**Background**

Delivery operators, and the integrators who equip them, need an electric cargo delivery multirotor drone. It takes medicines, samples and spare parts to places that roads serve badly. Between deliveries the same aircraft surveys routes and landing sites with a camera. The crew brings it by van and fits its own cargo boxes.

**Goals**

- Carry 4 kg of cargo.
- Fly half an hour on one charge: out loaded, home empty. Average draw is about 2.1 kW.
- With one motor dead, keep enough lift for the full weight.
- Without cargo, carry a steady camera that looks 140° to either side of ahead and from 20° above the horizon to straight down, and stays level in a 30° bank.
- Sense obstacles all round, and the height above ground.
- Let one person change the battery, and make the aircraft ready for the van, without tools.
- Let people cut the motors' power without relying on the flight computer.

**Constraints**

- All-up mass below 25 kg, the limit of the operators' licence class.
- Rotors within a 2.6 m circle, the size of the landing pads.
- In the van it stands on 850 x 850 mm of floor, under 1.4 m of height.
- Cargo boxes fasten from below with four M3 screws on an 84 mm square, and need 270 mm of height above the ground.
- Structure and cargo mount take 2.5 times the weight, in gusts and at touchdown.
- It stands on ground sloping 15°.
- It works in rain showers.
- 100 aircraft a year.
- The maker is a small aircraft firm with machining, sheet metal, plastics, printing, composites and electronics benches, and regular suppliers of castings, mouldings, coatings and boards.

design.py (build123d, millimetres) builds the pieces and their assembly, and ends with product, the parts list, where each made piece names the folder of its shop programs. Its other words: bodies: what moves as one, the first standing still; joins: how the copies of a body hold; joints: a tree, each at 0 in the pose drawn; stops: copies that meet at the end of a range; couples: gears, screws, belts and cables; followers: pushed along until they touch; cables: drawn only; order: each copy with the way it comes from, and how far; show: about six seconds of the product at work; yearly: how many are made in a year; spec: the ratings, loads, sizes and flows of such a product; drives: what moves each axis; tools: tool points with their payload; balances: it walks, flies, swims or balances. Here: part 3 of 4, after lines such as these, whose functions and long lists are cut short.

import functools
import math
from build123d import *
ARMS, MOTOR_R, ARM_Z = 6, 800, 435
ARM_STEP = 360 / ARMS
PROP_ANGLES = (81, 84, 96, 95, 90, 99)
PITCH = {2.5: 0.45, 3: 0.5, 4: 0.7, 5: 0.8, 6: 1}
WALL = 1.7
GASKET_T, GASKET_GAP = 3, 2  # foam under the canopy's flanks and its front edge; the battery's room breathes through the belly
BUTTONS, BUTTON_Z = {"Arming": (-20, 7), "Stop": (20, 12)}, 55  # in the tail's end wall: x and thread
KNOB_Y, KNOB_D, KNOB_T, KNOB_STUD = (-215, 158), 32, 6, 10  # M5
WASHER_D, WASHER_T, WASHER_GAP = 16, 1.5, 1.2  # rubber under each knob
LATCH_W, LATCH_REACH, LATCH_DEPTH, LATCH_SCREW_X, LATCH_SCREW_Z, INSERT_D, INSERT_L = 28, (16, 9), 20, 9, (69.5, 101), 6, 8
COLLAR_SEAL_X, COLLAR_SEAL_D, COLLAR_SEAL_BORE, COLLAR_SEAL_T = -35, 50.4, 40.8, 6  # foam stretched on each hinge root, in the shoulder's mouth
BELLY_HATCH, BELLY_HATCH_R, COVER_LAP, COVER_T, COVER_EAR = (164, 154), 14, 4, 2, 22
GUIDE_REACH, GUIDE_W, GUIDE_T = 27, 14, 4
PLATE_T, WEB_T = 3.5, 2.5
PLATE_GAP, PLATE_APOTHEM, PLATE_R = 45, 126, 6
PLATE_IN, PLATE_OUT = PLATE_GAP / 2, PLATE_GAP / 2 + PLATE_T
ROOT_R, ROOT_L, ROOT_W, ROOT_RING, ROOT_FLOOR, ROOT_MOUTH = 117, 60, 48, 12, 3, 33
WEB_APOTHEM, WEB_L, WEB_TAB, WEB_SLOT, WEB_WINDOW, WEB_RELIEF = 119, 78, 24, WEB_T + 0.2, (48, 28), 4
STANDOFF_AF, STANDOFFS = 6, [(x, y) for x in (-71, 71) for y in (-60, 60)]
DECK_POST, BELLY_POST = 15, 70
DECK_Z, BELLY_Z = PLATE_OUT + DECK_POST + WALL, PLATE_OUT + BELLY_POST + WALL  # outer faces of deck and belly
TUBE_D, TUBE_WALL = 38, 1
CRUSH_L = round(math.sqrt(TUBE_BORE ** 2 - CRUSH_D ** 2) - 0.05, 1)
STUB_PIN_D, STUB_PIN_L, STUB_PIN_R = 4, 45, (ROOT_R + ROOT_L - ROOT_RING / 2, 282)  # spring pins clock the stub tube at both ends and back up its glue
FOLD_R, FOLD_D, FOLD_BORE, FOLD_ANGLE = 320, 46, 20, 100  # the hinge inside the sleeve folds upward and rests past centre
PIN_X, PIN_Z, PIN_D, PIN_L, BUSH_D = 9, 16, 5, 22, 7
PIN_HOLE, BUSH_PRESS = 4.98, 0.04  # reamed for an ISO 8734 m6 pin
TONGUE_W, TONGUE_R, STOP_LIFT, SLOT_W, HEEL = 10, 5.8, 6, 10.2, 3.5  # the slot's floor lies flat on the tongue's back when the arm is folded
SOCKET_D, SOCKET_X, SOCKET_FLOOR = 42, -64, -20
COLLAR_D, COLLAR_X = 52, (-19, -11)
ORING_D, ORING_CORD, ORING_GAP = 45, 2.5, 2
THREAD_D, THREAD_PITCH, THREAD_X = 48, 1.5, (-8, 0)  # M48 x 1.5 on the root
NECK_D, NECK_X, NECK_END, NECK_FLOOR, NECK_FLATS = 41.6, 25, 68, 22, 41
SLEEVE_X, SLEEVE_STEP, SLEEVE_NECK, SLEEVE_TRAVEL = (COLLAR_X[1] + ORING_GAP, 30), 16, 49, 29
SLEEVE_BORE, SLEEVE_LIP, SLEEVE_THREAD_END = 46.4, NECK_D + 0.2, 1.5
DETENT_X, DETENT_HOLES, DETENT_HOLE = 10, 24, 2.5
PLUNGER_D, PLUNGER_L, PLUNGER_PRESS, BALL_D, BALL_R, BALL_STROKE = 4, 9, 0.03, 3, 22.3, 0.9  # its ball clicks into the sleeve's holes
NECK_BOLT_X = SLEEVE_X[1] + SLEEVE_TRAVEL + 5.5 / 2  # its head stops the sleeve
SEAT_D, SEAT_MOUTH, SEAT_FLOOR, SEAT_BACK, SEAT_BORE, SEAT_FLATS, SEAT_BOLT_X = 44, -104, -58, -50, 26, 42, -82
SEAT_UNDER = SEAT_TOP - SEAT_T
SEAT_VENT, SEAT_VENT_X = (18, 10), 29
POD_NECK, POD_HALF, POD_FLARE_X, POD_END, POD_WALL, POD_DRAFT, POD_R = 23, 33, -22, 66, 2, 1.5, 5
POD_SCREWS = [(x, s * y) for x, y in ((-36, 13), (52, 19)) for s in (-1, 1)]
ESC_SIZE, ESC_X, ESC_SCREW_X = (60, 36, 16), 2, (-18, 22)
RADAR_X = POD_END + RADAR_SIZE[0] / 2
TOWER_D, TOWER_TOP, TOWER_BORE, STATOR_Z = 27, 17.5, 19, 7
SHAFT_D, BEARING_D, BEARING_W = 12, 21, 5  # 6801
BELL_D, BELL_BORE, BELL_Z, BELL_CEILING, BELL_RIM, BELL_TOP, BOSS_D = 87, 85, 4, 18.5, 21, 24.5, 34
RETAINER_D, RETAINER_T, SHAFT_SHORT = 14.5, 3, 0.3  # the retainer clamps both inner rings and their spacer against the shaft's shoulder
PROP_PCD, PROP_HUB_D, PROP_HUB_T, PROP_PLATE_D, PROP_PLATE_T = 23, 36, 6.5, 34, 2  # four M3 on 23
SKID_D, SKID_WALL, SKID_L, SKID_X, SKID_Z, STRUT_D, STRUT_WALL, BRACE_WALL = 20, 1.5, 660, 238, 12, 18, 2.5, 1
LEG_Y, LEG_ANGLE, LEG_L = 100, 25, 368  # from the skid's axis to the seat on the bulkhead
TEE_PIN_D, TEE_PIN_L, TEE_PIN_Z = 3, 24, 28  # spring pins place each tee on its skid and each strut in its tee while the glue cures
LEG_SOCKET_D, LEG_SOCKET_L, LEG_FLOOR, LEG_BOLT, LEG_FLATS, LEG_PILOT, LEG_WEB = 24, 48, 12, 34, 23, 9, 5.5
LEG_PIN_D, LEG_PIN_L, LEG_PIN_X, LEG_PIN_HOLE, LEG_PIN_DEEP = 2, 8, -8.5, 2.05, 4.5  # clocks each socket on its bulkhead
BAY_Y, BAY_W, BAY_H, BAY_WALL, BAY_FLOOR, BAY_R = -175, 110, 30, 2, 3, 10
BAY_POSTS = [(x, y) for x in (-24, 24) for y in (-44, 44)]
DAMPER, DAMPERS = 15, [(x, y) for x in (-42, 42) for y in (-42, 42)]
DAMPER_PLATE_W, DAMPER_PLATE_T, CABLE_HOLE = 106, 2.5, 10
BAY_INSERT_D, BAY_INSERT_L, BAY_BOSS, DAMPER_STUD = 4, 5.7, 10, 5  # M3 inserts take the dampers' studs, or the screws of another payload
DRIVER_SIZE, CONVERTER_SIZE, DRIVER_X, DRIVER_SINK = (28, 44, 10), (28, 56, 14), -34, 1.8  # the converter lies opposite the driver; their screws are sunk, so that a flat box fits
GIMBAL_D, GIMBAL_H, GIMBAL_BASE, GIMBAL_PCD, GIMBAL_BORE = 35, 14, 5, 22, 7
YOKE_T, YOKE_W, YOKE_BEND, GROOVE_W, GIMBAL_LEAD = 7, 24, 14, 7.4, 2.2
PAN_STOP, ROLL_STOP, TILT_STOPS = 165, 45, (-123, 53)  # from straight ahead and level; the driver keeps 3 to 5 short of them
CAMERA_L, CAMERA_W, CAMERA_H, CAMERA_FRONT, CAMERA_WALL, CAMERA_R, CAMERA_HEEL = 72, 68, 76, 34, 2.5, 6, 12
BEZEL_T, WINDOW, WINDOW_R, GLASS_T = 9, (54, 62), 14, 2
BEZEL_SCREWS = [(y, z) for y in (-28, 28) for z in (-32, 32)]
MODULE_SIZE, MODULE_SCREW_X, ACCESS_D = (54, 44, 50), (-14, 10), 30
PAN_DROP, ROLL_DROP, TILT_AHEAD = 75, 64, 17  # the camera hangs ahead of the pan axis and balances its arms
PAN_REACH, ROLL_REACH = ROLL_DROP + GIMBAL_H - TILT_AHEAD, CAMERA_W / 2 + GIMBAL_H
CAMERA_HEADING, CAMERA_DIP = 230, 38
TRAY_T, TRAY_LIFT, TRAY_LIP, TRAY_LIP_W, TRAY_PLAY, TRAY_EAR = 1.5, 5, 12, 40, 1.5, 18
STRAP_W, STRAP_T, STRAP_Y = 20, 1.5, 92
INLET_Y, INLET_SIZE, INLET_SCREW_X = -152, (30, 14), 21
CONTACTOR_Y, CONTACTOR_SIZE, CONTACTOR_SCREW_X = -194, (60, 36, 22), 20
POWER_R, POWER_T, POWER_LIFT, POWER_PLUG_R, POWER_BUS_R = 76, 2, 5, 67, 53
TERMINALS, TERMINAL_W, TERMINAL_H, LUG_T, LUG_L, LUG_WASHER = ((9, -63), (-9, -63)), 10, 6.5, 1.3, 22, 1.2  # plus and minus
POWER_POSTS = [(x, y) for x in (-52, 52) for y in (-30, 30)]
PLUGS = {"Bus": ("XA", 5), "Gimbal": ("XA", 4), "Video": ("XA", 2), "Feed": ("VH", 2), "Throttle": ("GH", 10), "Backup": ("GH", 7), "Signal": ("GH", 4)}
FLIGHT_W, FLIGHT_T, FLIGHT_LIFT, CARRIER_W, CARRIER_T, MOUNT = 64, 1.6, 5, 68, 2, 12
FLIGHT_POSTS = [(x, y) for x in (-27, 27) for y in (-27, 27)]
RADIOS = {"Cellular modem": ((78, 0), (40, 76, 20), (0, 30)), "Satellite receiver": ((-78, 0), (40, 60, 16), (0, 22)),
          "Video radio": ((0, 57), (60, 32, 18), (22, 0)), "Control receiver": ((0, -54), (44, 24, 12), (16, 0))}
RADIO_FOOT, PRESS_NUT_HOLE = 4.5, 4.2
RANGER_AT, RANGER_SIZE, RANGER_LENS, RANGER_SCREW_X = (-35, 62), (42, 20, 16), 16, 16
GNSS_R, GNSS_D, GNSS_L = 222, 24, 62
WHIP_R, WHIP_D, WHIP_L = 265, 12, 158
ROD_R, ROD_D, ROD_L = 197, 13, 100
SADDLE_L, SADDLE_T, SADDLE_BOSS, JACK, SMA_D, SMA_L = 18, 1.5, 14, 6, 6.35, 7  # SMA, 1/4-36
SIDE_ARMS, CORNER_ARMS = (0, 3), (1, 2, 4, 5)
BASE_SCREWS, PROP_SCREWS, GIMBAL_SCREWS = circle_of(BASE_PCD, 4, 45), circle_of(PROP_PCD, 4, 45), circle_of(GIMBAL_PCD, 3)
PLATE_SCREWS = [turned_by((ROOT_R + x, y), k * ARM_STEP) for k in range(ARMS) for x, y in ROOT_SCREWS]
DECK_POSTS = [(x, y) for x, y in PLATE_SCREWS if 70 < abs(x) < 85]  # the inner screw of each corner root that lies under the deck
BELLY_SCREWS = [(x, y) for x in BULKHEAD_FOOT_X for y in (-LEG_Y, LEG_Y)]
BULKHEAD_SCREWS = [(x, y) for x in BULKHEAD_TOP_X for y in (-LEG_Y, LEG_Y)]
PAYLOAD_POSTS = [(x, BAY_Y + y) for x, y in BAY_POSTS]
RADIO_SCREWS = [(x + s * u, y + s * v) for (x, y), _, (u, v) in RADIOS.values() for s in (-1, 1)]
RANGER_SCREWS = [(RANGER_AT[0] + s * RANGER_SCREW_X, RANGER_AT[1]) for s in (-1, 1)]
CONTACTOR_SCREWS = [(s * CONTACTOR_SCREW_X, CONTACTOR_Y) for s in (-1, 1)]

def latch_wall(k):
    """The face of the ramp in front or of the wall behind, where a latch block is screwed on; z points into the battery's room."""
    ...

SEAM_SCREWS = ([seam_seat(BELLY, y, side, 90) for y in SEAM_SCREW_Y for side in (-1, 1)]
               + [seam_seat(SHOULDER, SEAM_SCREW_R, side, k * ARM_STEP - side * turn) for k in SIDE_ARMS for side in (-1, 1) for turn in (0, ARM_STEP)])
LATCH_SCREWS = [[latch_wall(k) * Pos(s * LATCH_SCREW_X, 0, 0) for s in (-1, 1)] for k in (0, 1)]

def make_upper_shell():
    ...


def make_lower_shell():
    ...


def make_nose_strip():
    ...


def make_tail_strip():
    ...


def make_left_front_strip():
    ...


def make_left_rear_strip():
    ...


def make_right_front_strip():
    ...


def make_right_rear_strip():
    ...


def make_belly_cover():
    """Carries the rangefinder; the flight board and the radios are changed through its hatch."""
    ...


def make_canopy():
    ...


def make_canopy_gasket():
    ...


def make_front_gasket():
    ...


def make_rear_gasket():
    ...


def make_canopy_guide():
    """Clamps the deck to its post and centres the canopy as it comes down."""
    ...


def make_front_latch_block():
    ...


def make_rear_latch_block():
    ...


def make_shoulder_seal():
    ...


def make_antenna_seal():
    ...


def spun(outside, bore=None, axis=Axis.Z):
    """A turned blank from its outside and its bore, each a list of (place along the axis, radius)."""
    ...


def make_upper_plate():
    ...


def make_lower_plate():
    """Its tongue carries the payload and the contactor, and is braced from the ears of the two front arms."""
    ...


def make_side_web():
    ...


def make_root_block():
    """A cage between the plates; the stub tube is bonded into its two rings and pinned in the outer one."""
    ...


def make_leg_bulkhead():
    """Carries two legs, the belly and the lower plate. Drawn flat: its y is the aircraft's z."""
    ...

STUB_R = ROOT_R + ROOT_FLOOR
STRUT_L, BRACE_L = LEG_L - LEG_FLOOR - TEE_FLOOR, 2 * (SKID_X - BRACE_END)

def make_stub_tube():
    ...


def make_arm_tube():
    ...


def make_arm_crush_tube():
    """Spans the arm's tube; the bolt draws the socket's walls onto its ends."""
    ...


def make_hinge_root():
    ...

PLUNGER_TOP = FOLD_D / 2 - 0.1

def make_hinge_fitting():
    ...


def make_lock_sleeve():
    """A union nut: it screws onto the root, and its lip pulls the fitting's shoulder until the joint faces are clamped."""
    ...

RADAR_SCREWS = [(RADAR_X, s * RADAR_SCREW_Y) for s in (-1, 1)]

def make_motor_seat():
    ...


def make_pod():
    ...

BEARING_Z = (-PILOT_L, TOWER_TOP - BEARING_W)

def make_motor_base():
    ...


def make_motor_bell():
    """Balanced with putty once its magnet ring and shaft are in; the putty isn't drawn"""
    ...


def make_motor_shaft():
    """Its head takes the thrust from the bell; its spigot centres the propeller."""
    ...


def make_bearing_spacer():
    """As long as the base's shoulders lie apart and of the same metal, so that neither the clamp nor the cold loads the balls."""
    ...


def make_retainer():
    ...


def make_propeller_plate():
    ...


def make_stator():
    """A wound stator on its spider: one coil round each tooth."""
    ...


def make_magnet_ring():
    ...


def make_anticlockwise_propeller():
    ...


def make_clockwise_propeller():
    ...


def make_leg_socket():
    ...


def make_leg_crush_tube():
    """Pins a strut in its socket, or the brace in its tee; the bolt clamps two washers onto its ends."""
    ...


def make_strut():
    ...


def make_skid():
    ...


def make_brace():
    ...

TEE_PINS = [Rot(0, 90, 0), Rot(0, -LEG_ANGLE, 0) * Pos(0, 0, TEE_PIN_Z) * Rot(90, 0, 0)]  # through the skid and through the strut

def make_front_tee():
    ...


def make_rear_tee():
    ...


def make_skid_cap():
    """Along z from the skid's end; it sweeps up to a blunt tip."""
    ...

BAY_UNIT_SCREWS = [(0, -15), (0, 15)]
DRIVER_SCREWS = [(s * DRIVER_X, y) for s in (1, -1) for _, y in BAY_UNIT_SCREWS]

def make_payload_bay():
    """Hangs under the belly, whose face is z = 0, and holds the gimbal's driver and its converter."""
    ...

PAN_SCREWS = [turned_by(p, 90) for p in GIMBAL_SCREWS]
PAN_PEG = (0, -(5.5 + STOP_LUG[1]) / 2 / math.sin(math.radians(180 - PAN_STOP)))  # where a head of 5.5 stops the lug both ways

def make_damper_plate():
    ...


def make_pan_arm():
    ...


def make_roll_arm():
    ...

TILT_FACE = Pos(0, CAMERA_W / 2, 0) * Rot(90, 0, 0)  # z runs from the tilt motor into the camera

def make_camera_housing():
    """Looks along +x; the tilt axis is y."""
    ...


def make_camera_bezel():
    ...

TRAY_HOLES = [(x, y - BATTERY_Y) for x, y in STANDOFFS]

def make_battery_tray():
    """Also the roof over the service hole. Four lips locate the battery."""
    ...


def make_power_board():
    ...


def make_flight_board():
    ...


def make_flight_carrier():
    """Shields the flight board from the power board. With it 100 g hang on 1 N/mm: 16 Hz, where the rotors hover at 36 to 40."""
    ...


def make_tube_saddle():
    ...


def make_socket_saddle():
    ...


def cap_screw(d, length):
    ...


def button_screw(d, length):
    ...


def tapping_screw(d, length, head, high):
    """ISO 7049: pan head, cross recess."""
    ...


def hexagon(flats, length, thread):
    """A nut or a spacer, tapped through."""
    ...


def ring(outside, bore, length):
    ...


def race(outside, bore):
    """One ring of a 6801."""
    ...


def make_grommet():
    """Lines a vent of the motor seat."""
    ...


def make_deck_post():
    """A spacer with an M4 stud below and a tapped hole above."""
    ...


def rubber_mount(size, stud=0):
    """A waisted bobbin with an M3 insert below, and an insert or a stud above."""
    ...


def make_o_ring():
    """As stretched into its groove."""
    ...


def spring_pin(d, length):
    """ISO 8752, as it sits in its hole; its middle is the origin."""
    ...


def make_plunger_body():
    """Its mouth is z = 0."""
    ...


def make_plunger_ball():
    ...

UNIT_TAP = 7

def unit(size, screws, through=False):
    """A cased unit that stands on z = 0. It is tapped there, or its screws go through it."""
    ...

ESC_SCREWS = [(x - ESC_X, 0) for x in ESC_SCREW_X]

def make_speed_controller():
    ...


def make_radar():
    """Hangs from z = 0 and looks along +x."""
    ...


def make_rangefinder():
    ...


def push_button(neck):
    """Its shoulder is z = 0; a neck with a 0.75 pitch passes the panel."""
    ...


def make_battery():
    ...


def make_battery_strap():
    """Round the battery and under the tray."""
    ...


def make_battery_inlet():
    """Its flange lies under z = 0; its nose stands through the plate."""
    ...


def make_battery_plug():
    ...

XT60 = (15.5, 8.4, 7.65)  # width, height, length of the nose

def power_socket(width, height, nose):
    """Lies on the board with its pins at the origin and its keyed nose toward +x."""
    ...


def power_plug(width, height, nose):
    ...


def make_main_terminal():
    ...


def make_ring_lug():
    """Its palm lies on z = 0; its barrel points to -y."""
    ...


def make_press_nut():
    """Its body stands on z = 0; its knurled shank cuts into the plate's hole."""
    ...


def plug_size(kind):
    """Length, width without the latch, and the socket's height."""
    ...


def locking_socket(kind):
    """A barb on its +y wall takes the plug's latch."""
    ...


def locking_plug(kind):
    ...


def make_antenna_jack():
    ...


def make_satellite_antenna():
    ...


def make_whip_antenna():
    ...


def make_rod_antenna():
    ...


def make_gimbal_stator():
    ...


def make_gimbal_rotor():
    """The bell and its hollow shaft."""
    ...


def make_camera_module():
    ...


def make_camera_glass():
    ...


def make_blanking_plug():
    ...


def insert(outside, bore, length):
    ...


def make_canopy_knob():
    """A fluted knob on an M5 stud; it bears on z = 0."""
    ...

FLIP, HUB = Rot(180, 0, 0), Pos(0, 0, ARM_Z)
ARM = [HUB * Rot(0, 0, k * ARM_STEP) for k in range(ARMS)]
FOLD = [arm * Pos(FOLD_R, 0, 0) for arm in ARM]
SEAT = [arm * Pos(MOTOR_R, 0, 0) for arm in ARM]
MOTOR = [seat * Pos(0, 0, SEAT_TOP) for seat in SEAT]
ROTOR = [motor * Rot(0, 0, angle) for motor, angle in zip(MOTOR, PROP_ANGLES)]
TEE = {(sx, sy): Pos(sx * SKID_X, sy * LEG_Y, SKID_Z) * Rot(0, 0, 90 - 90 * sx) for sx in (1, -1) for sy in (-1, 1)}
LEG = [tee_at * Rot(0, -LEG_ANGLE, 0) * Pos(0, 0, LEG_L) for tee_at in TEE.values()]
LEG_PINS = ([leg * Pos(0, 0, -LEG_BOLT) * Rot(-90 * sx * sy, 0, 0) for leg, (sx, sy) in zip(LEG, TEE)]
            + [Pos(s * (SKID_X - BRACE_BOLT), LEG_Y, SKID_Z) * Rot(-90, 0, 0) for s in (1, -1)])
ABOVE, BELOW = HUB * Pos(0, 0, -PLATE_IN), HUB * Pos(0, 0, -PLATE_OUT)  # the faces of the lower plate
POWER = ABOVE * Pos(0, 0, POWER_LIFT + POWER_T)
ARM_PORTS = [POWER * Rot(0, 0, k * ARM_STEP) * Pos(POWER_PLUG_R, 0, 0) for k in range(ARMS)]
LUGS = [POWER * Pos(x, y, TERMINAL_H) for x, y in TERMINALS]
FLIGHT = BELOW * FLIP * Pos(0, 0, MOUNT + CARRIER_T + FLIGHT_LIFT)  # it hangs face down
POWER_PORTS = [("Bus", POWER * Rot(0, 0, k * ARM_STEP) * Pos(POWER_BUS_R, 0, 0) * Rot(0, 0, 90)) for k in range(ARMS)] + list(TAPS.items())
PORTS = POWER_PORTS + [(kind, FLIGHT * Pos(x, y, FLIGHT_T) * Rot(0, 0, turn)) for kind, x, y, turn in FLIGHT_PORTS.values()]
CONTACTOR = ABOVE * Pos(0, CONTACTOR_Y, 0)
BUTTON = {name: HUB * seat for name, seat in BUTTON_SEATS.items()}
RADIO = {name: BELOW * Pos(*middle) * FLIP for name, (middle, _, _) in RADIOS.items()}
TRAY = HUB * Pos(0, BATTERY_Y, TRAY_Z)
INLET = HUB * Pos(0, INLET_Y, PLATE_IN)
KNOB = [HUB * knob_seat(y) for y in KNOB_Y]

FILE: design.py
GNSS = [ARM[k] * Pos(GNSS_R, 0, 0) for k in SIDE_ARMS]
ROD = [ARM[k] * Pos(ROD_R, 0, 0) * FLIP for k in SIDE_ARMS]
WHIP = [ARM[k] * Pos(WHIP_R, 0, 0) * FLIP for k in CORNER_ARMS]
JACKS = [p * Pos(0, 0, d / 2 + SADDLE_T) for places, d in ((GNSS + ROD, TUBE_D), (WHIP, SOCKET_D)) for p in places]
BELLY_FACE = HUB * Pos(0, 0, -BELLY_Z)
COVER = BELLY_FACE * Pos(0, 0, -COVER_T)
BAY = BELLY_FACE * Pos(0, BAY_Y, 0)
DAMPED = BAY * Pos(0, 0, -BAY_H - DAMPER - DAMPER_PLATE_T)
PAN = DAMPED * Pos(0, 0, -GIMBAL_H) * Rot(0, 0, CAMERA_HEADING)
EYE = PAN * Pos(TILT_AHEAD, 0, -PAN_DROP)
ROLL = EYE * Plane((-ROLL_DROP, 0, 0), (0, -1, 0), (-1, 0, 0)).location
CAMERA = EYE * Rot(0, CAMERA_DIP, 0)
BEZEL = CAMERA * Plane((CAMERA_FRONT, 0, 0), (0, 1, 0), (1, 0, 0)).location
YOKES = ((PAN, PAN_REACH, PAN_DROP), (ROLL, ROLL_REACH, ROLL_DROP))
GIMBAL_STATORS = [DAMPED * Rot(0, 0, 90) * FLIP] + [p * Pos(-reach, 0, -drop) * Rot(0, 90, 0) for p, reach, drop in YOKES]
GIMBAL_ROTORS = [p * Pos(0, 0, GIMBAL_H) * FLIP for p, _, _ in YOKES] + [CAMERA * TILT_FACE * Pos(0, 0, -GIMBAL_H)]
YOKE_HUBS = [hub for (p, _, _), stator in zip(YOKES, GIMBAL_STATORS[1:]) for hub in (p * FLIP, stator * FLIP)]


def on(places, points, z=0, turn=Location()):
    """Each of the points, at height z, on each of the places."""
    return [place * Pos(x, y, z) * turn for place in (places if isinstance(places, list) else [places]) for x, y in points]


if __name__ == "__main__":
    def copies(piece, places):
        return [place * piece for place in places]

    def ports(piece, kind):
        return copies(piece(kind), [place for used, place in PORTS if used == kind])

    def radio(name):
        _, size, (u, v) = RADIOS[name]
        return RADIO[name] * unit(size, [(u, v), (-u, -v)], True)

    middle, cross_bolts = [(0, 0)], [(p * Pos(x, 0, 0), flats / 2) for f, s in zip(FOLD, SEAT) for p, x, flats in ((f, NECK_BOLT_X, NECK_FLATS), (s, SEAT_BOLT_X, SEAT_FLATS))]
    lock_nut = hexagon(5.5, 2.4, 3) + Pos(0, 0, 2.4) * ring(5, 3, 1.6)
    assembly = Compound(children=[
        HUB * make_upper_shell(),  # Upper shell-1
        HUB * make_lower_shell(),  # Lower shell-1
        HUB * make_nose_strip(),  # Nose strip-1
        HUB * make_tail_strip(),  # Tail strip-1
        HUB * make_left_front_strip(),  # Left front strip-1
        HUB * make_left_rear_strip(),  # Left rear strip-1
        HUB * make_right_front_strip(),  # Right front strip-1
        HUB * make_right_rear_strip(),  # Right rear strip-1
        *copies(tapping_screw(2.2, 6.5, 4.2, 1.83), [HUB * seat for seat in SEAM_SCREWS]),  # Seam screw
        HUB * make_canopy(),  # Canopy-1
        HUB * latch_wall(0) * make_front_gasket(),  # Front gasket-1
        HUB * latch_wall(1) * make_rear_gasket(),  # Rear gasket-1
        *copies(make_canopy_gasket(), [HUB * Pos(0, 0, DECK_Z), HUB * Pos(0, 0, DECK_Z + GASKET_T) * Rot(0, 180, 0)]),  # Canopy gasket
        *copies(make_canopy_guide(), [HUB * Pos(x, y, DECK_Z) * Rot(0, 0, 180 * (x < 0)) for x, y in DECK_POSTS]),  # Canopy guide
        *copies(button_screw(4, 12), on(HUB, DECK_POSTS, DECK_Z + GUIDE_T)),  # Deck screw
        *copies(make_deck_post(), on(HUB, DECK_POSTS, PLATE_OUT)),  # Deck post
        KNOB[0] * make_front_latch_block(),  # Front latch block-1
        KNOB[1] * make_rear_latch_block(),  # Rear latch block-1
        *copies(tapping_screw(2.9, 9.5, 5.6, 2.4), on([HUB * p for pair in LATCH_SCREWS for p in pair], middle, -WALL, FLIP)),  # Latch screw
        *copies(insert(INSERT_D, 5, INSERT_L), on(KNOB, middle, -WALL)),  # Latch insert
        *copies(ring(WASHER_D, 5, WASHER_T), on(KNOB, middle, (WASHER_GAP - WASHER_T) / 2)),  # Knob washer
        *copies(make_canopy_knob(), on(KNOB, middle, WASHER_GAP)),  # Canopy knob
        *copies(make_shoulder_seal(), on(FOLD, [(COLLAR_SEAL_X, 0)], 0, Rot(0, 90, 0))),  # Shoulder seal
        COVER * make_belly_cover(),  # Belly cover-1
        *copies(button_screw(4, 10), on(COVER, BELLY_SCREWS, 0, FLIP)),  # Belly screw

        BELOW * make_lower_plate(),  # Lower plate-1
        HUB * Pos(0, 0, PLATE_IN) * make_upper_plate(),  # Upper plate-1
        *copies(make_side_web(), [a * Rot(0, 0, ARM_STEP / 2) * Plane((WEB_APOTHEM - WEB_T / 2, 0, 0), (0, 1, 0), (1, 0, 0)).location for a in ARM]),  # Side web
        *copies(make_root_block(), on(ARM, [(ROOT_R, 0)])),  # Root block
        *copies(button_screw(4, 10), on(BELOW, PLATE_SCREWS, 0, FLIP)),  # Lower root screw
        *copies(button_screw(4, 10), on(HUB, [p for p in PLATE_SCREWS if p not in DECK_POSTS], PLATE_OUT)),  # Upper root screw
        *copies(hexagon(STANDOFF_AF, PLATE_GAP, 3), on(ABOVE, STANDOFFS)),  # Standoff
        *copies(button_screw(3, 8), on(BELOW, STANDOFFS, 0, FLIP)),  # Standoff screw
        *copies(make_leg_bulkhead(), on(HUB, [(0, -LEG_Y), (0, LEG_Y)], 0, Rot(90, 0, 0))),  # Leg bulkhead
        *copies(button_screw(4, 10), on(ABOVE, BULKHEAD_SCREWS)),  # Bulkhead screw
        *copies(hexagon(STANDOFF_AF, BELLY_POST, 3), on(BELOW, PAYLOAD_POSTS, 0, FLIP)),  # Payload post
        *copies(button_screw(3, 8), on(ABOVE, PAYLOAD_POSTS)),  # Post screw

        *copies(make_stub_tube(), on(ARM, [(STUB_R, 0)], 0, Rot(90, 0, 0))),  # Stub tube
        *copies(spring_pin(STUB_PIN_D, STUB_PIN_L), on(ARM, [(r, 0) for r in STUB_PIN_R], 0, Rot(90, 0, 0))),  # Stub pin
        *copies(make_hinge_root(), FOLD),  # Hinge root
        *copies(ring(BUSH_D + BUSH_PRESS, PIN_D + 0.05, TONGUE_W), on(FOLD, [(PIN_X, TONGUE_W / 2)], PIN_Z, Rot(90, 0, 0))),  # Hinge bush
        *copies(spun([(0, 2), (0.5, PIN_D / 2), (PIN_L - 0.5, PIN_D / 2), (PIN_L, 2)]), on(FOLD, [(PIN_X, PIN_L / 2)], PIN_Z, Rot(90, 0, 0))),  # Hinge pin
        *copies(make_o_ring(), on(FOLD, [(COLLAR_X[1] + ORING_GAP / 2, 0)], 0, Rot(0, 90, 0))),  # O-ring
        *copies(make_hinge_fitting(), FOLD),  # Hinge fitting
        *copies(make_plunger_body(), on(FOLD, [(DETENT_X, 0)], -PLUNGER_TOP, FLIP)),  # Plunger body
        *copies(make_plunger_ball(), on(FOLD, [(DETENT_X, 0)], -BALL_R)),  # Plunger ball
        *copies(make_lock_sleeve(), FOLD),  # Lock sleeve
        *copies(make_arm_tube(), on(FOLD, [(NECK_FLOOR, 0)])),  # Arm tube
        *copies(make_arm_crush_tube(), [p * Pos(0, 0, -CRUSH_L / 2) for p, _ in cross_bolts]),  # Arm crush tube
        *copies(cap_screw(3, 45), [p * Pos(0, 0, z) for p, z in cross_bolts]),  # Cross bolt
        *copies(hexagon(5.5, 2.4, 3), [p * Pos(0, 0, -z) * FLIP for p, z in cross_bolts]),  # Cross nut
        *copies(make_motor_seat(), SEAT),  # Motor seat
        *copies(make_grommet(), on(SEAT, [(-SEAT_VENT_X, 0)], SEAT_UNDER)),  # Grommet
        *copies(make_pod(), SEAT),  # Pod
        *copies(cap_screw(3, 6), on(SEAT, POD_SCREWS, SEAT_UNDER - POD_WALL, FLIP)),  # Pod screw
        *copies(make_speed_controller(), on(SEAT, [(ESC_X, 0)], POD_WALL - SEAT_D / 2)),  # Speed controller
        *copies(button_screw(3, 8), on(SEAT, [(x, 0) for x in ESC_SCREW_X], -SEAT_D / 2, FLIP)),  # Controller screw
        *copies(make_radar(), on(SEAT, [(RADAR_X, 0)], SEAT_UNDER)),  # Radar
        *copies(button_screw(3, 10), on(MOTOR, RADAR_SCREWS)),  # Radar screw

        *copies(make_motor_base(), MOTOR),  # Motor base
        *copies(cap_screw(4, 10), on(SEAT, BASE_SCREWS, SEAT_UNDER, FLIP)),  # Motor screw
        *copies(make_stator(), MOTOR),  # Stator
        *copies(race(BEARING_D, 15.4), [m * Pos(0, 0, z) for m in MOTOR for z in BEARING_Z]),  # Bearing outer ring
        *copies(race(14.9, SHAFT_D), [r * Pos(0, 0, z) for r in ROTOR for z in BEARING_Z]),  # Bearing inner ring
        *copies(make_bearing_spacer(), on(ROTOR, middle, BEARING_Z[0] + BEARING_W)),  # Bearing spacer
        *copies(make_motor_bell(), ROTOR),  # Motor bell
        *copies(make_magnet_ring(), ROTOR),  # Magnet ring
        *copies(make_motor_shaft(), ROTOR),  # Motor shaft
        *copies(make_retainer(), on(ROTOR, middle, BEARING_Z[0], FLIP)),  # Retainer
        *copies(button_screw(4, 10), on(ROTOR, middle, BEARING_Z[0] - RETAINER_T, FLIP)),  # Retainer screw
        *copies(make_clockwise_propeller(), on(ROTOR[0::2], middle, BELL_TOP)),  # Clockwise propeller
        *copies(make_anticlockwise_propeller(), on(ROTOR[1::2], middle, BELL_TOP)),  # Anticlockwise propeller
        *copies(make_propeller_plate(), on(ROTOR, middle, BELL_TOP + PROP_HUB_T)),  # Propeller plate
        *copies(cap_screw(3, 14), on(ROTOR, PROP_SCREWS, BELL_TOP + PROP_HUB_T + PROP_PLATE_T)),  # Propeller screw

        *copies(make_leg_socket(), LEG),  # Leg socket
        *copies(spring_pin(LEG_PIN_D, LEG_PIN_L), on(LEG, [(LEG_PIN_X, 0)])),  # Socket pin
        *copies(cap_screw(6, 20), on(LEG, middle, -LEG_WEB, FLIP)),  # Socket screw
        *copies(make_strut(), [leg * Plane((0, 0, -LEG_FLOOR), (0, 0, -1), (0, 1, 0)).location for leg in LEG]),  # Strut
        *copies(make_leg_crush_tube(), on(LEG_PINS, middle, -LEG_FLATS / 2)),  # Leg crush tube
        *copies(ring(7, 3.2, 0.5), [p * turn * Pos(0, 0, LEG_FLATS / 2) for p in LEG_PINS for turn in (Location(), FLIP)]),  # Leg washer
        *copies(cap_screw(3, 30), on(LEG_PINS, middle, LEG_FLATS / 2 + 0.5)),  # Leg bolt
        *copies(lock_nut, on(LEG_PINS, middle, -LEG_FLATS / 2 - 0.5, FLIP)),  # Leg nut
        *copies(make_front_tee(), [TEE[s, -1] for s in (1, -1)]),  # Front tee
        *copies(make_rear_tee(), [TEE[s, 1] for s in (1, -1)]),  # Rear tee
        *copies(spring_pin(TEE_PIN_D, TEE_PIN_L), [tee_at * pin for tee_at in TEE.values() for pin in TEE_PINS]),  # Tee pin
        *copies(make_skid(), [Pos(s * SKID_X, -SKID_L / 2, SKID_Z) * Rot(0, 0, 90) * Rot(90, 0, 0) for s in (1, -1)]),  # Skid
        *copies(make_skid_cap(), [Plane((sx * SKID_X, sy * SKID_L / 2, SKID_Z), (-sy, 0, 0), (0, sy, 0)).location for sx, sy in TEE]),  # Skid cap
        Pos(-BRACE_L / 2, LEG_Y, SKID_Z) * Rot(90, 0, 0) * make_brace(),  # Brace-1

        POWER * Pos(0, 0, -POWER_T) * make_power_board(),  # Power board-1
        *copies(ring(6, 3.2, POWER_LIFT), on(ABOVE, POWER_POSTS) + on(FLIGHT, FLIGHT_POSTS, -FLIGHT_LIFT) + on(DAMPED, [PAN_PEG], 0, FLIP)),  # Spacer
        *copies(button_screw(3, 16), on(POWER, POWER_POSTS)),  # Power board screw
        *copies(lock_nut, on(BELOW, POWER_POSTS, 0, FLIP)),  # Power board nut
        *copies(power_socket(*XT60), ARM_PORTS),  # Arm socket
        *copies(power_plug(*XT60), ARM_PORTS),  # Arm plug
        *copies(make_main_terminal(), on(POWER, TERMINALS)),  # Main terminal
        *copies(make_ring_lug(), LUGS),  # Ring lug
        *copies(ring(11, 5.3, LUG_WASHER), on(LUGS, middle, LUG_T)),  # Lug washer
        *copies(cap_screw(5, 8), on(LUGS, middle, LUG_T + LUG_WASHER)),  # Lug screw
        *ports(locking_socket, "Bus"),  # Bus socket
        *ports(locking_plug, "Bus"),  # Bus plug
        *ports(locking_socket, "Gimbal"),  # Gimbal socket
        *ports(locking_plug, "Gimbal"),  # Gimbal plug
        *ports(locking_socket, "Video"),  # Video socket
        *ports(locking_plug, "Video"),  # Video plug
        *ports(locking_socket, "Feed"),  # Feed socket
        *ports(locking_plug, "Feed"),  # Feed plug
        *ports(locking_socket, "Throttle"),  # Throttle socket
        *ports(locking_plug, "Throttle"),  # Throttle plug
        *ports(locking_socket, "Backup"),  # Backup socket
        *ports(locking_plug, "Backup"),  # Backup plug
        *ports(locking_socket, "Signal"),  # Signal socket
        *ports(locking_plug, "Signal"),  # Signal plug
        *copies(rubber_mount(MOUNT), on(BELOW, FLIGHT_POSTS, 0, FLIP)),  # Flight mount
        *copies(button_screw(3, 8), on(ABOVE, FLIGHT_POSTS)),  # Mount screw
        BELOW * FLIP * Pos(0, 0, MOUNT) * make_flight_carrier(),  # Flight carrier-1
        FLIGHT * make_flight_board(),  # Flight board-1
        *copies(button_screw(3, 12), on(FLIGHT, FLIGHT_POSTS, FLIGHT_T)),  # Flight board screw
        radio("Cellular modem"),  # Cellular modem-1
        radio("Satellite receiver"),  # Satellite receiver-1
        radio("Video radio"),  # Video radio-1
        radio("Control receiver"),  # Control receiver-1
        *copies(make_press_nut(), on(ABOVE, RADIO_SCREWS)),  # Press nut
        *copies(button_screw(3, 10), on(BELOW, RADIO_SCREWS, -RADIO_FOOT, FLIP)),  # Radio screw
        BELLY_FACE * Pos(*RANGER_AT) * make_rangefinder(),  # Rangefinder-1
        *copies(button_screw(3, 8), on(COVER, RANGER_SCREWS, 0, FLIP)),  # Rangefinder screw
        CONTACTOR * unit(CONTACTOR_SIZE, [(x, 0) for x, _ in CONTACTOR_SCREWS]),  # Contactor-1
        *copies(button_screw(3, 8), on(BELOW, CONTACTOR_SCREWS, 0, FLIP)),  # Contactor screw
        BUTTON["Arming"] * Pos(0, 0, -WALL) * push_button(BUTTONS["Arming"][1]),  # Arming button-1
        BUTTON["Arming"] * hexagon(10, 1.8, BUTTONS["Arming"][1]),  # Button nut-1
        BUTTON["Stop"] * Pos(0, 0, -WALL) * push_button(BUTTONS["Stop"][1]),  # Stop button-1
        BUTTON["Stop"] * hexagon(15, 2, BUTTONS["Stop"][1]),  # Stop button nut-1

        *copies(ring(6, 3.2, TRAY_LIFT), on(HUB, STANDOFFS, PLATE_OUT)),  # Tray spacer
        TRAY * make_battery_tray(),  # Battery tray-1
        *copies(cap_screw(3, 16), on(TRAY, TRAY_HOLES, TRAY_T)),  # Tray screw
        TRAY * Pos(0, 0, TRAY_T) * make_battery(),  # Battery-1
        *copies(make_battery_strap(), on(TRAY, [(0, -STRAP_Y), (0, STRAP_Y)])),  # Battery strap
        INLET * make_battery_inlet(),  # Battery inlet-1
        *copies(button_screw(3, 8), on(INLET, [(s * INLET_SCREW_X, 0) for s in (-1, 1)], PLATE_T)),  # Inlet screw
        INLET * Pos(0, 0, 4) * make_battery_plug(),  # Battery plug-1

        *copies(make_tube_saddle(), GNSS + ROD),  # Tube saddle
        *copies(make_socket_saddle(), WHIP),  # Socket saddle
        *copies(make_antenna_jack(), JACKS),  # Antenna jack
        *copies(make_satellite_antenna(), on(JACKS[:2], middle, JACK)),  # Satellite antenna
        *copies(make_antenna_seal(), on(JACKS[:2], middle, JACK)),  # Antenna seal
        *copies(make_rod_antenna(), on(JACKS[2:4], middle, JACK)),  # Rod antenna
        *copies(make_whip_antenna(), on(JACKS[4:], middle, JACK)),  # Whip antenna

        BAY * make_payload_bay(),  # Payload bay-1
        *copies(cap_screw(3, 12), on(BAY, BAY_POSTS, -BAY_FLOOR, FLIP)),  # Bay screw
        BAY * Pos(DRIVER_X, 0, BAY_FLOOR - BAY_H) * unit(DRIVER_SIZE, BAY_UNIT_SCREWS),  # Gimbal driver-1
        BAY * Pos(-DRIVER_X, 0, BAY_FLOOR - BAY_H) * unit(CONVERTER_SIZE, BAY_UNIT_SCREWS),  # Gimbal converter-1
        *copies(button_screw(3, 8), on(BAY, DRIVER_SCREWS, DRIVER_SINK - BAY_H, FLIP)),  # Driver screw
        *copies(insert(BAY_INSERT_D, 3, BAY_INSERT_L), on(BAY, DAMPERS, -BAY_H, FLIP)),  # Bay insert
        *copies(rubber_mount(DAMPER, DAMPER_STUD), on(DAMPED, DAMPERS, DAMPER_PLATE_T)),  # Damper
        *copies(button_screw(3, 8), on(DAMPED, DAMPERS, 0, FLIP)),  # Damper screw
        DAMPED * Pos(*PAN_PEG, -POWER_LIFT) * FLIP * cap_screw(3, 14),  # Peg screw-1
        DAMPED * Pos(*PAN_PEG, DAMPER_PLATE_T) * lock_nut,  # Peg nut-1
        DAMPED * make_damper_plate(),  # Damper plate-1
        *copies(make_gimbal_stator(), GIMBAL_STATORS),  # Gimbal stator
        *copies(make_gimbal_rotor(), GIMBAL_ROTORS),  # Gimbal rotor
        *copies(cap_screw(2.5, 6), on(DAMPED, PAN_SCREWS, DAMPER_PLATE_T) + on(CAMERA * TILT_FACE, GIMBAL_SCREWS, CAMERA_WALL)),  # Gimbal screw
        PAN * make_pan_arm(),  # Pan arm-1
        ROLL * make_roll_arm(),  # Roll arm-1
        *copies(cap_screw(2.5, 8), on(YOKE_HUBS, GIMBAL_SCREWS, YOKE_T - 2.5)),  # Yoke screw
        CAMERA * make_camera_housing(),  # Camera housing-1
        CAMERA * make_camera_module(),  # Camera module-1
        *copies(cap_screw(2.5, 8), on(CAMERA, [(x, 0) for x in MODULE_SCREW_X], -MODULE_SIZE[2] / 2 - 4.5, FLIP)),  # Module screw
        CAMERA * TILT_FACE * Pos(0, 0, CAMERA_W - CAMERA_WALL) * make_blanking_plug(),  # Blanking plug-1
        BEZEL * make_camera_bezel(),  # Camera bezel-1
        BEZEL * Pos(0, 0, BEZEL_T - GLASS_T - 0.5) * make_camera_glass(),  # Camera glass-1
        *copies(tapping_screw(2.2, 9.5, 4.2, 1.83), on(BEZEL, BEZEL_SCREWS, 3)),  # Bezel screw
    ])


# ================================================================ Product

def spot(place, *point):
    return [round(v, 3) for v in (place * Pos(*point)).position]


def way(place, *direction):
    return [round(v, 5) for v in ((place * Pos(*direction)).position - place.position).normalized()]


def some(name, k, each=1):
    """The copies of a piece that belong to the k-th of a row of like groups."""
    return [f"{name}-{k * each + i + 1}" for i in range(each)]


def every(name, count):
    return some(name, 0, count)


def made(folder, material, finish, **more):
    return {"folder": folder, "material": material, "finish": finish, **more}


def bought(name, finish=None, grams=None, material=None, **more):
    return {"bought": name, **{key: v for key, v in (("finish", finish), ("grams", grams), ("material", material)) if v}, **more}


def thread(d, start, end, male=False, pitch=None):
    return {"male": male, "d": d, "pitch": pitch or PITCH[d], "from": list(start), "to": list(end)}


def tapped(points, start, end, d=3):
    return [thread(d, (x, y, start), (x, y, end)) for x, y in points]


def propeller(k):
    return f"{('Clockwise', 'Anticlockwise')[k % 2]} propeller-{k // 2 + 1}"


ALLOY, HARD_ALLOY, LAMINATE, NYLON = "aluminium 6061-T6", "aluminium 7075-T6", "phenolic laminate", "PA12"
WHITE, CARBON, BLACK, ANODISED, RED = "#f4f4f2 plastic", "#1c1c1e plastic", "#18181a plastic", "#1b1b1d anodised", "#6e1822 anodised"
SMA_PITCH = 0.706
SMA = [thread(SMA_D, (0, 0, 0), (0, 0, SMA_L + 0.5), pitch=SMA_PITCH)]
RADIO_NAMES = {"Cellular modem": ("4G/5G modem 5 V 4 W", 95), "Satellite receiver": ("dual-antenna RTK receiver with compass 5 V 1 W", 55),
               "Video radio": ("video and data radio 12 V 6 W", 70), "Control receiver": ("2.4 GHz control receiver with switch output 5 V 0.5 W", 18)}
LIFT_MOTOR = "frameless brushless motor 7808, 36 slots, 42 poles, 100 rpm/V, 44.4 V 25 A"
GIMBAL_MOTOR = "hollow-shaft gimbal motor 35 x 14 with bearings and magnetic encoder, 12 V 0.8 A, 2 A peak"
PLUNGER = "smooth ball spring plunger 4 x 9, 8 to 14 N"
STRIPS = ["Nose strip", "Tail strip", "Left front strip", "Left rear strip", "Right front strip", "Right rear strip"]
JST_NAMES = {"XA": ("B{:02}B-XASK-1", "XAP-{:02}V-1", 3), "GH": ("BM{:02}B-GHS-TBT", "GHR-{:02}V-S", 1), "VH": ("B{}P-VH", "VHR-{}N", 10)}  # socket, plug, amps a way
SCREWS = {"ISO4762 M5x8": ["Lug screw"], "ISO7380 M4x12": ["Deck screw"], "ISO4762 M4x10": ["Motor screw"], "ISO4762 M6x20": ["Socket screw"],
          "ISO7380 M4x10": ["Lower root screw", "Upper root screw", "Bulkhead screw", "Belly screw", "Retainer screw"],
          "ISO7380 M3x10": ["Radar screw", "Radio screw"], "ISO7380 M3x12": ["Flight board screw"], "ISO7380 M3x16": ["Power board screw"],
          "ISO7380 M3x8": ["Standoff screw", "Post screw", "Mount screw", "Controller screw", "Rangefinder screw", "Inlet screw", "Driver screw", "Damper screw",
                           "Contactor screw"],
          "ISO4762 M3x6": ["Pod screw"], "ISO4762 M3x12": ["Bay screw"], "ISO4762 M3x14": ["Propeller screw", "Peg screw"], "ISO4762 M3x16": ["Tray screw"],
          "ISO4762 M3x30": ["Leg bolt"], "ISO4762 M3x45": ["Cross bolt"], "ISO4762 M2.5x6": ["Gimbal screw"], "ISO4762 M2.5x8": ["Yoke screw", "Module screw"],
          "ISO4032 M3": ["Cross nut"], "ISO10511 M3": ["Leg nut", "Power board nut", "Peg nut"], "ISO7089 M3": ["Leg washer"],
          "TAPPING 2.2x9.5": ["Bezel screw"], "TAPPING 2.9x9.5": ["Latch screw"]}

pieces = {
    "Upper shell": made("upper_shell", "ASA", WHITE), "Lower shell": made("lower_shell", "ASA", WHITE), "Canopy": made("canopy", "ASA", WHITE),
    "Belly cover": made("belly_cover", "ASA", WHITE), "Canopy guide": made("canopy_guide", NYLON, BLACK),
    "Canopy gasket": made("canopy_gasket", "foam", "black rubber"), "Shoulder seal": made("shoulder_seal", "foam", "black rubber"),
    "Front gasket": made("front_gasket", "foam", "black rubber"), "Rear gasket": made("rear_gasket", "foam", "black rubber"),
    "Antenna seal": made("antenna_seal", "foam", "black rubber"), **{name: made(name.lower().replace(" ", "_"), NYLON, WHITE) for name in STRIPS},
    "Front latch block": made("front_latch_block", NYLON, BLACK), "Rear latch block": made("rear_latch_block", NYLON, BLACK),
    "Lower plate": made("lower_plate", LAMINATE, CARBON), "Upper plate": made("upper_plate", LAMINATE, CARBON), "Side web": made("side_web", LAMINATE, CARBON),
    "Root block": made("root_block", ALLOY, ANODISED), "Leg bulkhead": made("leg_bulkhead", ALLOY, ANODISED),
    "Stub tube": made("stub_tube", ALLOY, ANODISED), "Arm tube": made("arm_tube", ALLOY, ANODISED),
    "Arm crush tube": made("arm_crush_tube", ALLOY, "aluminium"), "Leg crush tube": made("leg_crush_tube", ALLOY, "aluminium"),
    "Hinge root": made("hinge_root", HARD_ALLOY, ANODISED, threads=[thread(THREAD_D, (THREAD_X[0], 0, 0), (THREAD_X[1], 0, 0), True, THREAD_PITCH)]),
    "Hinge fitting": made("hinge_fitting", HARD_ALLOY, ANODISED),
    "Lock sleeve": made("lock_sleeve", ALLOY, "#4a161d anodised", threads=[thread(THREAD_D, (SLEEVE_X[0], 0, 0), (SLEEVE_THREAD_END, 0, 0), False, THREAD_PITCH)]),
    "Motor seat": made("motor_seat", ALLOY, ANODISED), "Pod": made("pod", "PA6-GF30", BLACK),
    "Motor base": made("motor_base", ALLOY, ANODISED), "Motor bell": made("motor_bell", ALLOY, ANODISED),
    "Motor shaft": made("motor_shaft", "stainless steel 303", "stainless steel"), "Retainer": made("retainer", "stainless steel 304", "stainless steel"),
    "Bearing spacer": made("bearing_spacer", ALLOY, "aluminium"), "Propeller plate": made("propeller_plate", ALLOY, ANODISED),
    "Leg socket": made("leg_socket", ALLOY, RED), "Strut": made("strut", ALLOY, ANODISED), "Skid": made("skid", ALLOY, ANODISED), "Brace": made("brace", ALLOY, ANODISED),
    "Front tee": made("front_tee", NYLON, BLACK), "Rear tee": made("rear_tee", NYLON, BLACK), "Skid cap": made("skid_cap", NYLON, BLACK),
    "Power board": made("power_board", "FR4", "#1d6b3a plastic"), "Flight board": made("flight_board", "FR4", "#1d6b3a plastic"),
    "Flight carrier": made("flight_carrier", "stainless steel 304", "stainless steel"), "Battery tray": made("battery_tray", "aluminium 5052-H32", ANODISED),
    "Tube saddle": made("tube_saddle", NYLON, BLACK), "Socket saddle": made("socket_saddle", NYLON, BLACK),
    "Payload bay": made("payload_bay", NYLON, BLACK), "Damper plate": made("damper_plate", LAMINATE, CARBON),
    "Pan arm": made("pan_arm", NYLON, BLACK), "Roll arm": made("roll_arm", NYLON, BLACK),
    "Camera housing": made("camera_housing", NYLON, BLACK), "Camera bezel": made("camera_bezel", NYLON, "#d9582a plastic"),

    # A2 throughout. Every screw in metal and every plain nut takes thread locker, which joins names for the retainers only
    **{name: bought(size, "stainless steel", material="stainless steel 304") for size, names in SCREWS.items() for name in names},
    "Seam screw": bought("TAPPING 2.2x6.5", "white paint", material="stainless steel 304"), "Bay insert": bought("INSERT M3x5.7"),
    **{name: bought(f"slotted spring pin ISO 8752 {d} x {length}", "stainless steel", grams, "stainless spring steel 301")
       for name, d, length, grams in (("Stub pin", STUB_PIN_D, STUB_PIN_L, 2.7), ("Tee pin", TEE_PIN_D, TEE_PIN_L, 0.8), ("Socket pin", LEG_PIN_D, LEG_PIN_L, 0.1))},
    "Plunger body": bought(PLUNGER, "stainless steel", 0.6, "stainless steel 303"), "Plunger ball": bought(PLUNGER, "stainless steel", 0.1, "stainless steel 420"),
    "Deck post": bought("hex spacer M4 x 15, male and female", "aluminium", 1.8, "aluminium",
                        threads=[thread(4, (0, 0, 0), (0, 0, -10), True), thread(4, (0, 0, DECK_POST), (0, 0, DECK_POST - 10))]),
    # the long spacers are tapped 12 deep at each end, and drawn tapped through
    "Standoff": bought("hex spacer M3 x 45", "#b01c28 paint", 3, "aluminium", threads=tapped([(0, 0)], 0, PLATE_GAP)),
    "Payload post": bought("hex spacer M3 x 70", "#b01c28 paint", 4.6, "aluminium", threads=tapped([(0, 0)], 0, BELLY_POST)),
    "Spacer": bought("nylon spacer 6 x 3.2 x 5", "white plastic", 0.1, "PA6"),
    "Tray spacer": bought("aluminium spacer 6 x 3.2 x 5", "aluminium", 0.3, "aluminium"),  # the tray's screws clamp the upper plate to the standoffs through them
    "Latch insert": bought("INSERT M5x8"), "Knob washer": bought("rubber washer 5 x 16 x 1.5", "black rubber", 0.3, "rubber EPDM"),
    "Canopy knob": bought("fluted knob 32 with stainless stud M5 x 10", BLACK, 7, threads=[thread(5, (0, 0, 0), (0, 0, -KNOB_STUD), True)]),
    "Hinge bush": bought("wrapped plain bearing 5 x 7 x 10, bronze with PTFE lining", "bronze", 1.5, "phosphor bronze"),
    "Hinge pin": bought("hardened dowel pin ISO 8734 5 x 22", "stainless steel", 3.4, "stainless steel 420"),
    "O-ring": bought(f"ORING {ORING_D}x{ORING_CORD}", "#c9c9c9 plastic", material="silicone"),  # 50 Shore and greased; it keeps rain out of the thread
    "Speed controller": bought("potted brushless speed controller 12S 60 A with PWM and CAN inputs and 12 V bus outlet", "#33353a paint", 73, threads=tapped(ESC_SCREWS, 0, UNIT_TAP)),
    "Radar": bought("77 GHz obstacle radar 12 V 2.5 W, CAN", BLACK, 90, threads=tapped([(0, y) for _, y in RADAR_SCREWS], 0, -UNIT_TAP)),
    "Stator": bought(LIFT_MOTOR, "copper", 175), "Magnet ring": bought(LIFT_MOTOR, "steel", 66),
    "Bearing outer ring": bought("BEARING 6801"), "Bearing inner ring": bought("BEARING 6801"),
    "Clockwise propeller": bought("carbon propeller 28 x 9.2, clockwise", CARBON, 88, "carbon fibre"),
    "Anticlockwise propeller": bought("carbon propeller 28 x 9.2, anticlockwise", CARBON, 88, "carbon fibre"),
    "Arm socket": bought("XT60PW-F board socket 30 A, 60 A peak", "yellow plastic", 4), "Arm plug": bought("XT60 plug 30 A, 60 A peak", "yellow plastic", 4),
    "Main terminal": bought("REDCUBE board terminal 74650195, M5, 85 A lasting", "tin", 4, "brass", threads=tapped([(0, 0)], TERMINAL_H, 0, 5)),
    "Ring lug": bought("crimp ring terminal 10 mm2, M5", "tin", 3.5, "copper"),
    "Lug washer": bought("conical spring washer DIN 6796 M5", "stainless steel", 0.7, "stainless spring steel 301"),
    "Press nut": bought("knurled broaching nut M3 for laminate", "stainless steel", 0.3, "stainless steel", threads=tapped([(0, 0)], 1.5, -1.5)),
    **{f"{kind} {half}": bought(f"locking JST {series} {half} {JST_NAMES[series][i].format(ways)}, {JST_NAMES[series][2]} A a way", "white plastic",
                                round(math.prod(plug_size(kind)) / 1200, 1))
       for kind, (series, ways) in PLUGS.items() for i, half in enumerate(("socket", "plug"))},
    "Flight mount": bought("silicone gel mount 12 x 12, 0.25 N/mm, M3 both ends", "black rubber", 3, "silicone", threads=tapped([(0, 0)], 0, 0.43 * MOUNT) + tapped([(0, 0)], MOUNT, 0.57 * MOUNT)),
    # 530 g on 3.2 N/mm: 12 Hz, a third of the rotors' hover speed
    "Damper": bought("silicone gel mount 15 x 15, 0.8 N/mm, M3 hole and stud", "black rubber", 5, "silicone",
                     threads=tapped([(0, 0)], 0, 0.43 * DAMPER) + [thread(3, (0, 0, DAMPER), (0, 0, DAMPER + DAMPER_STUD), True)]),
    **{name: bought(sold_as, "#4a4d54 paint", grams) for name, (sold_as, grams) in RADIO_NAMES.items()},
    "Rangefinder": bought("laser rangefinder 5 V 0.6 W", BLACK, 12, threads=tapped([(s * RANGER_SCREW_X, 0) for s in (-1, 1)], 0, UNIT_TAP)),
    "Contactor": bought("solid-state contactor 60 V 150 A, self-holding, with precharge, ON and STOP inputs, an unswitched outlet fused at 5 A and an unswitched 5 V 0.5 A outlet", "#33353a paint", 95,
                        threads=tapped([(x, 0) for x, _ in CONTACTOR_SCREWS], 0, UNIT_TAP)),
    "Arming button": bought("sealed momentary push button, 7 mm panel, 24 V 1 A", BLACK, 3, threads=[thread(7, (0, 0, 0), (0, 0, 7), True, 0.75)]),
    "Stop button": bought("sealed momentary push button, 12 mm panel, 24 V 1 A", "red plastic", 6, threads=[thread(12, (0, 0, 0), (0, 0, 7), True, 0.75)]),
    "Stop button nut": bought("panel nut M12 x 0.75", "chrome", 1.3, "brass", threads=[thread(12, (0, 0, 0), (0, 0, 2), pitch=0.75)]),
    "Button nut": bought("panel nut M7 x 0.75", "chrome", 0.6, "brass", threads=[thread(7, (0, 0, 0), (0, 0, 1.8), pitch=0.75)]),
    "Battery": bought("semi-solid lithium battery 12S 44.4 V 30 Ah, 5 C, with protection board, fuse and thermistor", "#2b3442 plastic", 5100),
    "Battery strap": bought("hook-and-loop strap 20 x 500", "#8c1c1c plastic", 9, "fabric", flexible=True),
    "Battery inlet": bought("anti-spark panel socket 150 A", BLACK, 22, threads=tapped([(s * INLET_SCREW_X, 0) for s in (-1, 1)], 0, -6)),
    "Battery plug": bought("anti-spark plug 150 A", BLACK, 22),
    "Antenna jack": bought("SMA jack, right-angled, with pigtail", "brass", 3, "brass", threads=[thread(SMA_D, (0, 0, JACK + 0.5), (0, 0, JACK + SMA_L), True, SMA_PITCH)]),
    "Satellite antenna": bought("helical satellite antenna, SMA", BLACK, 22, threads=SMA),
    "Rod antenna": bought("cellular rod antenna, SMA", WHITE, 15, threads=SMA), "Whip antenna": bought("whip antenna 2.4 GHz, SMA", BLACK, 14, threads=SMA),
    "Gimbal driver": bought("three-axis gimbal driver 12 V 3 x 2 A, CAN and video", "#4a4d54 paint", 25, threads=tapped(BAY_UNIT_SCREWS, 0, UNIT_TAP)),
    "Gimbal converter": bought("DC converter 20 to 60 V in, 12 V 8 A out", "#4a4d54 paint", 40, threads=tapped(BAY_UNIT_SCREWS, 0, UNIT_TAP)),
    "Gimbal stator": bought(GIMBAL_MOTOR, ANODISED, 28, threads=tapped(GIMBAL_SCREWS, 0, GIMBAL_BASE - 0.5, 2.5)),
    "Gimbal rotor": bought(GIMBAL_MOTOR, ANODISED, 20, threads=tapped(GIMBAL_SCREWS, GIMBAL_H, GIMBAL_H - GIMBAL_BASE + 0.5, 2.5)),
    "Camera module": bought("zoom camera block with inertial sensor 12 V 4 W", "#2a2a2e paint", 190,
                            threads=tapped([(x, 0) for x in MODULE_SCREW_X], -MODULE_SIZE[2] / 2, 5 - MODULE_SIZE[2] / 2, 2.5)),
    "Camera glass": bought("tinted glass window 54 x 62 x 2", "#14181d plastic", 16, "glass"),
    "Grommet": bought("oval rubber grommet 18 x 10 for 4 mm plate", "black rubber", 0.5, "rubber EPDM"),
    "Blanking plug": bought("rubber blanking plug 30", "black rubber", 4, "rubber EPDM"),
}

UNLOCKED = 360 * SLEEVE_TRAVEL / THREAD_PITCH
bodies, joints, couples, followers, stops, drives, joins = {"frame": ["Lower plate-1"]}, [], [], [], [], [], []
for k in range(ARMS):
    n = k + 1
    of = lambda *rows: [copy for name, each in rows for copy in some(name, k, each)]
    bodies[f"arm {n}"] = of(("Hinge fitting", 1), ("Hinge pin", 1), ("Arm tube", 1), ("Arm crush tube", 2), ("Cross bolt", 2), ("Cross nut", 2), ("Motor seat", 1), ("Grommet", 1),
                            ("Pod", 1), ("Pod screw", 4), ("Speed controller", 1), ("Controller screw", 2), ("Radar", 1), ("Radar screw", 2), ("Motor base", 1), ("Motor screw", 4),
                            ("Stator", 1), ("Bearing outer ring", 2), ("Plunger body", 1))
    bodies[f"sleeve {n}"], bodies[f"ball {n}"] = of(("Lock sleeve", 1)), of(("Plunger ball", 1))
    bodies[f"rotor {n}"] = [propeller(k)] + of(("Motor bell", 1), ("Magnet ring", 1), ("Motor shaft", 1), ("Bearing inner ring", 2), ("Bearing spacer", 1), ("Retainer", 1),
                                               ("Retainer screw", 1), ("Propeller plate", 1), ("Propeller screw", 4))
    joints += [
        # the arms fold up over the body with their propellers turned along them, and the aircraft stands on its skids
        {"name": f"fold {n}", "type": "hinge", "on": "frame", "moves": f"arm {n}", "at": spot(FOLD[k], PIN_X, 0, PIN_Z), "axis": way(ARM[k], 0, -1, 0),
         "range": [0, FOLD_ANGLE], "after": {f"lock {n}.turn": UNLOCKED, f"rotor {n}": 180 - PROP_ANGLES[k]}, "holds_by": [f"Lock sleeve-{n}", f"Hinge root-{n}"]},
        {"name": f"lock {n}", "type": "turn-slide", "on": f"arm {n}", "moves": f"sleeve {n}", "at": spot(FOLD[k], DETENT_X, 0, 0), "axis": way(ARM[k], 1, 0, 0),
         "range": [0, SLEEVE_TRAVEL], "holds_by": [f"Plunger ball-{n}", f"Lock sleeve-{n}"]},
        {"name": f"detent {n}", "type": "slide", "on": f"arm {n}", "moves": f"ball {n}", "at": spot(FOLD[k], DETENT_X, 0, -BALL_R), "axis": [0, 0, -1], "range": [-BALL_STROKE, 0]},
        {"name": f"rotor {n}", "type": "hinge", "on": f"arm {n}", "moves": f"rotor {n}", "at": spot(MOTOR[k], 0, 0, TOWER_TOP / 2), "axis": [0, 0, 1]}]
    couples += [{"follows": f"lock {n}.slide", "drive": f"lock {n}.turn", "ratio": THREAD_PITCH / 360, "between": [f"Lock sleeve-{n}", f"Hinge root-{n}"]}]
    followers += [{"joint": f"detent {n}", "between": [f"Plunger ball-{n}", f"Lock sleeve-{n}"], "toward": 1}]
    stops += [{"joint": f"fold {n}", "at": at, "between": [f"Hinge fitting-{n}", f"Hinge root-{n}"]} for at in (0, FOLD_ANGLE)]
    stops += [{"joint": f"lock {n}.slide", "at": at, "between": [f"Lock sleeve-{n}", other]} for at, other in ((0, f"Hinge fitting-{n}"), (SLEEVE_TRAVEL, f"Cross bolt-{2 * k + 1}"))]
    # 0.095 N m per A: 18 A lasting, 25 A peak; 3200 rpm
    drives += [{"joint": f"rotor {n}", "by": [f"Stator-{n}", f"Magnet ring-{n}"], "rated": 1.7, "peak": 2.3, "speed": 19200}]
    joins += [[f"{a}-{n}", f"{b}-{n}", how] for a, b, how in (
        ("Stub tube", "Root block", "glue"), ("Stub tube", "Hinge root", "glue"), ("Hinge bush", "Hinge root", "press"), ("Hinge pin", "Hinge fitting", "press"),
        ("Arm tube", "Hinge fitting", "glue"), ("Arm tube", "Motor seat", "glue"), ("Stator", "Motor base", "glue"), ("Magnet ring", "Motor bell", "glue"),
        ("Motor shaft", "Motor bell", "press"), ("Grommet", "Motor seat", "snap"), ("Plunger body", "Hinge fitting", "press"),
        ("Retainer screw", "Motor shaft", "glue"))]  # thread locker, as the rotor turns it either way
    joins += [[f"Arm socket-{n}", "Power board-1", "solder"]]
    joins += [[name, f"Motor base-{n}", "press"] for name in some("Bearing outer ring", k, 2)]
    joins += [[name, f"{b}-{n}", "press"] for name, b in zip(some("Stub pin", k, 2), ("Root block", "Hinge root"))]
    joins += [[name, f"Arm tube-{n}", "glue"] for name in some("Arm crush tube", k, 2)]

bodies["pan"] = ["Gimbal rotor-1", "Pan arm-1", "Gimbal stator-2", *some("Yoke screw", 0, 6)]
bodies["roll"] = ["Gimbal rotor-2", "Roll arm-1", "Gimbal stator-3", *some("Yoke screw", 1, 6)]
bodies["camera"] = ["Gimbal rotor-3", "Camera housing-1", "Camera module-1", "Camera bezel-1", "Camera glass-1", "Blanking plug-1",
                    *some("Gimbal screw", 1, 3), *every("Module screw", 2), *every("Bezel screw", 4)]
bodies["canopy"] = ["Canopy-1"]
KNOBS, UNSCREWED = ("front knob", "rear knob"), 360 * KNOB_STUD / PITCH[5]
bodies.update({name: [f"Canopy knob-{k + 1}", f"Knob washer-{k + 1}"] for k, name in enumerate(KNOBS)})
AHEAD = 270 - CAMERA_HEADING  # the pan at which the camera looks along the nose
joints += [
    {"name": "pan", "type": "hinge", "on": "frame", "moves": "pan", "at": spot(PAN, 0, 0, GIMBAL_H / 2), "axis": [0, 0, 1], "range": [AHEAD - PAN_STOP, AHEAD + PAN_STOP]},
    {"name": "roll", "type": "hinge", "on": "pan", "moves": "roll", "at": spot(ROLL, 0, 0, GIMBAL_H / 2), "axis": way(EYE, 1, 0, 0), "range": [-ROLL_STOP, ROLL_STOP]},
    {"name": "tilt", "type": "hinge", "on": "roll", "moves": "camera", "at": spot(EYE, 0, ROLL_REACH - GIMBAL_H / 2, 0), "axis": way(EYE, 0, -1, 0),
     "range": [CAMERA_DIP + stop for stop in TILT_STOPS]},
    *[{"name": name, "type": "screw", "on": "frame", "moves": name, "at": spot(KNOB[k], 0, 0, -WALL), "axis": way(KNOB[k], 0, 0, 1), "pitch": PITCH[5],
       "range": [0, UNSCREWED], "comes_out": True, "holds_by": [f"Knob washer-{k + 1}", "Canopy-1"]} for k, name in enumerate(KNOBS)],
    {"name": "canopy", "type": "slide", "on": "frame", "moves": "canopy", "at": spot(HUB, 0, 0, DECK_Z), "axis": [0, 0, 1], "range": [0, 120],
     "after": dict.fromkeys(KNOBS, UNSCREWED), "lifts_off": True, "comes_out": True}]
GIMBAL_STOPS = {"pan": ["Pan arm-1", "Peg screw-1"], "roll": ["Roll arm-1", "Pan arm-1"], "tilt": ["Camera housing-1", "Roll arm-1"]}
stops += [{"joint": joint["name"], "at": at, "between": GIMBAL_STOPS[joint["name"]]} for joint in joints if joint["name"] in GIMBAL_STOPS for at in joint["range"]]
# 0.1 N m per A
drives += [{"joint": name, "by": [f"Gimbal stator-{k + 1}", f"Gimbal rotor-{k + 1}"], "rated": 0.08, "peak": 0.2, "speed": 90} for k, name in enumerate(("pan", "roll", "tilt"))]

ON_POWER = len(POWER_PORTS)
SOCKETS, LOCKING_PLUGS = ([f"{kind} {half}-{[used for used, _ in PORTS[:i + 1]].count(kind)}" for i, (kind, _) in enumerate(PORTS)] for half in ("socket", "plug"))
SADDLES = every("Tube saddle", 4) + every("Socket saddle", 4)
SADDLE_ARMS = SIDE_ARMS * 2 + CORNER_ARMS
TEES, LATCHES = ["Front tee-1", "Rear tee-1", "Front tee-2", "Rear tee-2"], ["Front latch block-1", "Rear latch block-1"]
# the power plugs hold by the spring of their contacts and pull out by hand
joins += [[f"Arm plug-{k + 1}", f"Arm socket-{k + 1}", "press"] for k in range(ARMS)] + [["Battery plug-1", "Battery inlet-1", "press"]]
joins += [[plug, socket, "snap"] for plug, socket in zip(LOCKING_PLUGS, SOCKETS)]
joins += [[name, "Power board-1" if i < ON_POWER else "Flight board-1", "solder"] for i, name in enumerate(SOCKETS)]
joins += [[name, f"{'Stub tube' if i < 4 else 'Hinge root'}-{k + 1}", "glue"] for i, (name, k) in enumerate(zip(SADDLES, SADDLE_ARMS))]
joins += [[f"Antenna jack-{i + 1}", name, "glue"] for i, name in enumerate(SADDLES)]
joins += [[a, b, "glue"] for i, name in enumerate(TEES) for a, b in ((name, f"Strut-{i + 1}"), (name, f"Skid-{i // 2 + 1}"), (f"Skid cap-{i + 1}", f"Skid-{i // 2 + 1}"))]
joins += [[pin, name, "press"] for i, name in enumerate(TEES) for pin in some("Tee pin", i, 2)]
joins += [[f"Socket pin-{i + 1}", f"Leg bulkhead-{i % 2 + 1}", "press"] for i in range(4)]
GASKETS = every("Canopy gasket", 2) + ["Front gasket-1", "Rear gasket-1"]
joins += [[name, "Upper shell-1", "glue"] for name in GASKETS + [f"{strip}-1" for strip in STRIPS]]
joins += [[f"Antenna seal-{i}", f"Satellite antenna-{i}", "glue"] for i in (1, 2)]
joins += [[f"Latch insert-{k + 1}", name, "press"] for k, name in enumerate(LATCHES)]  # melted in
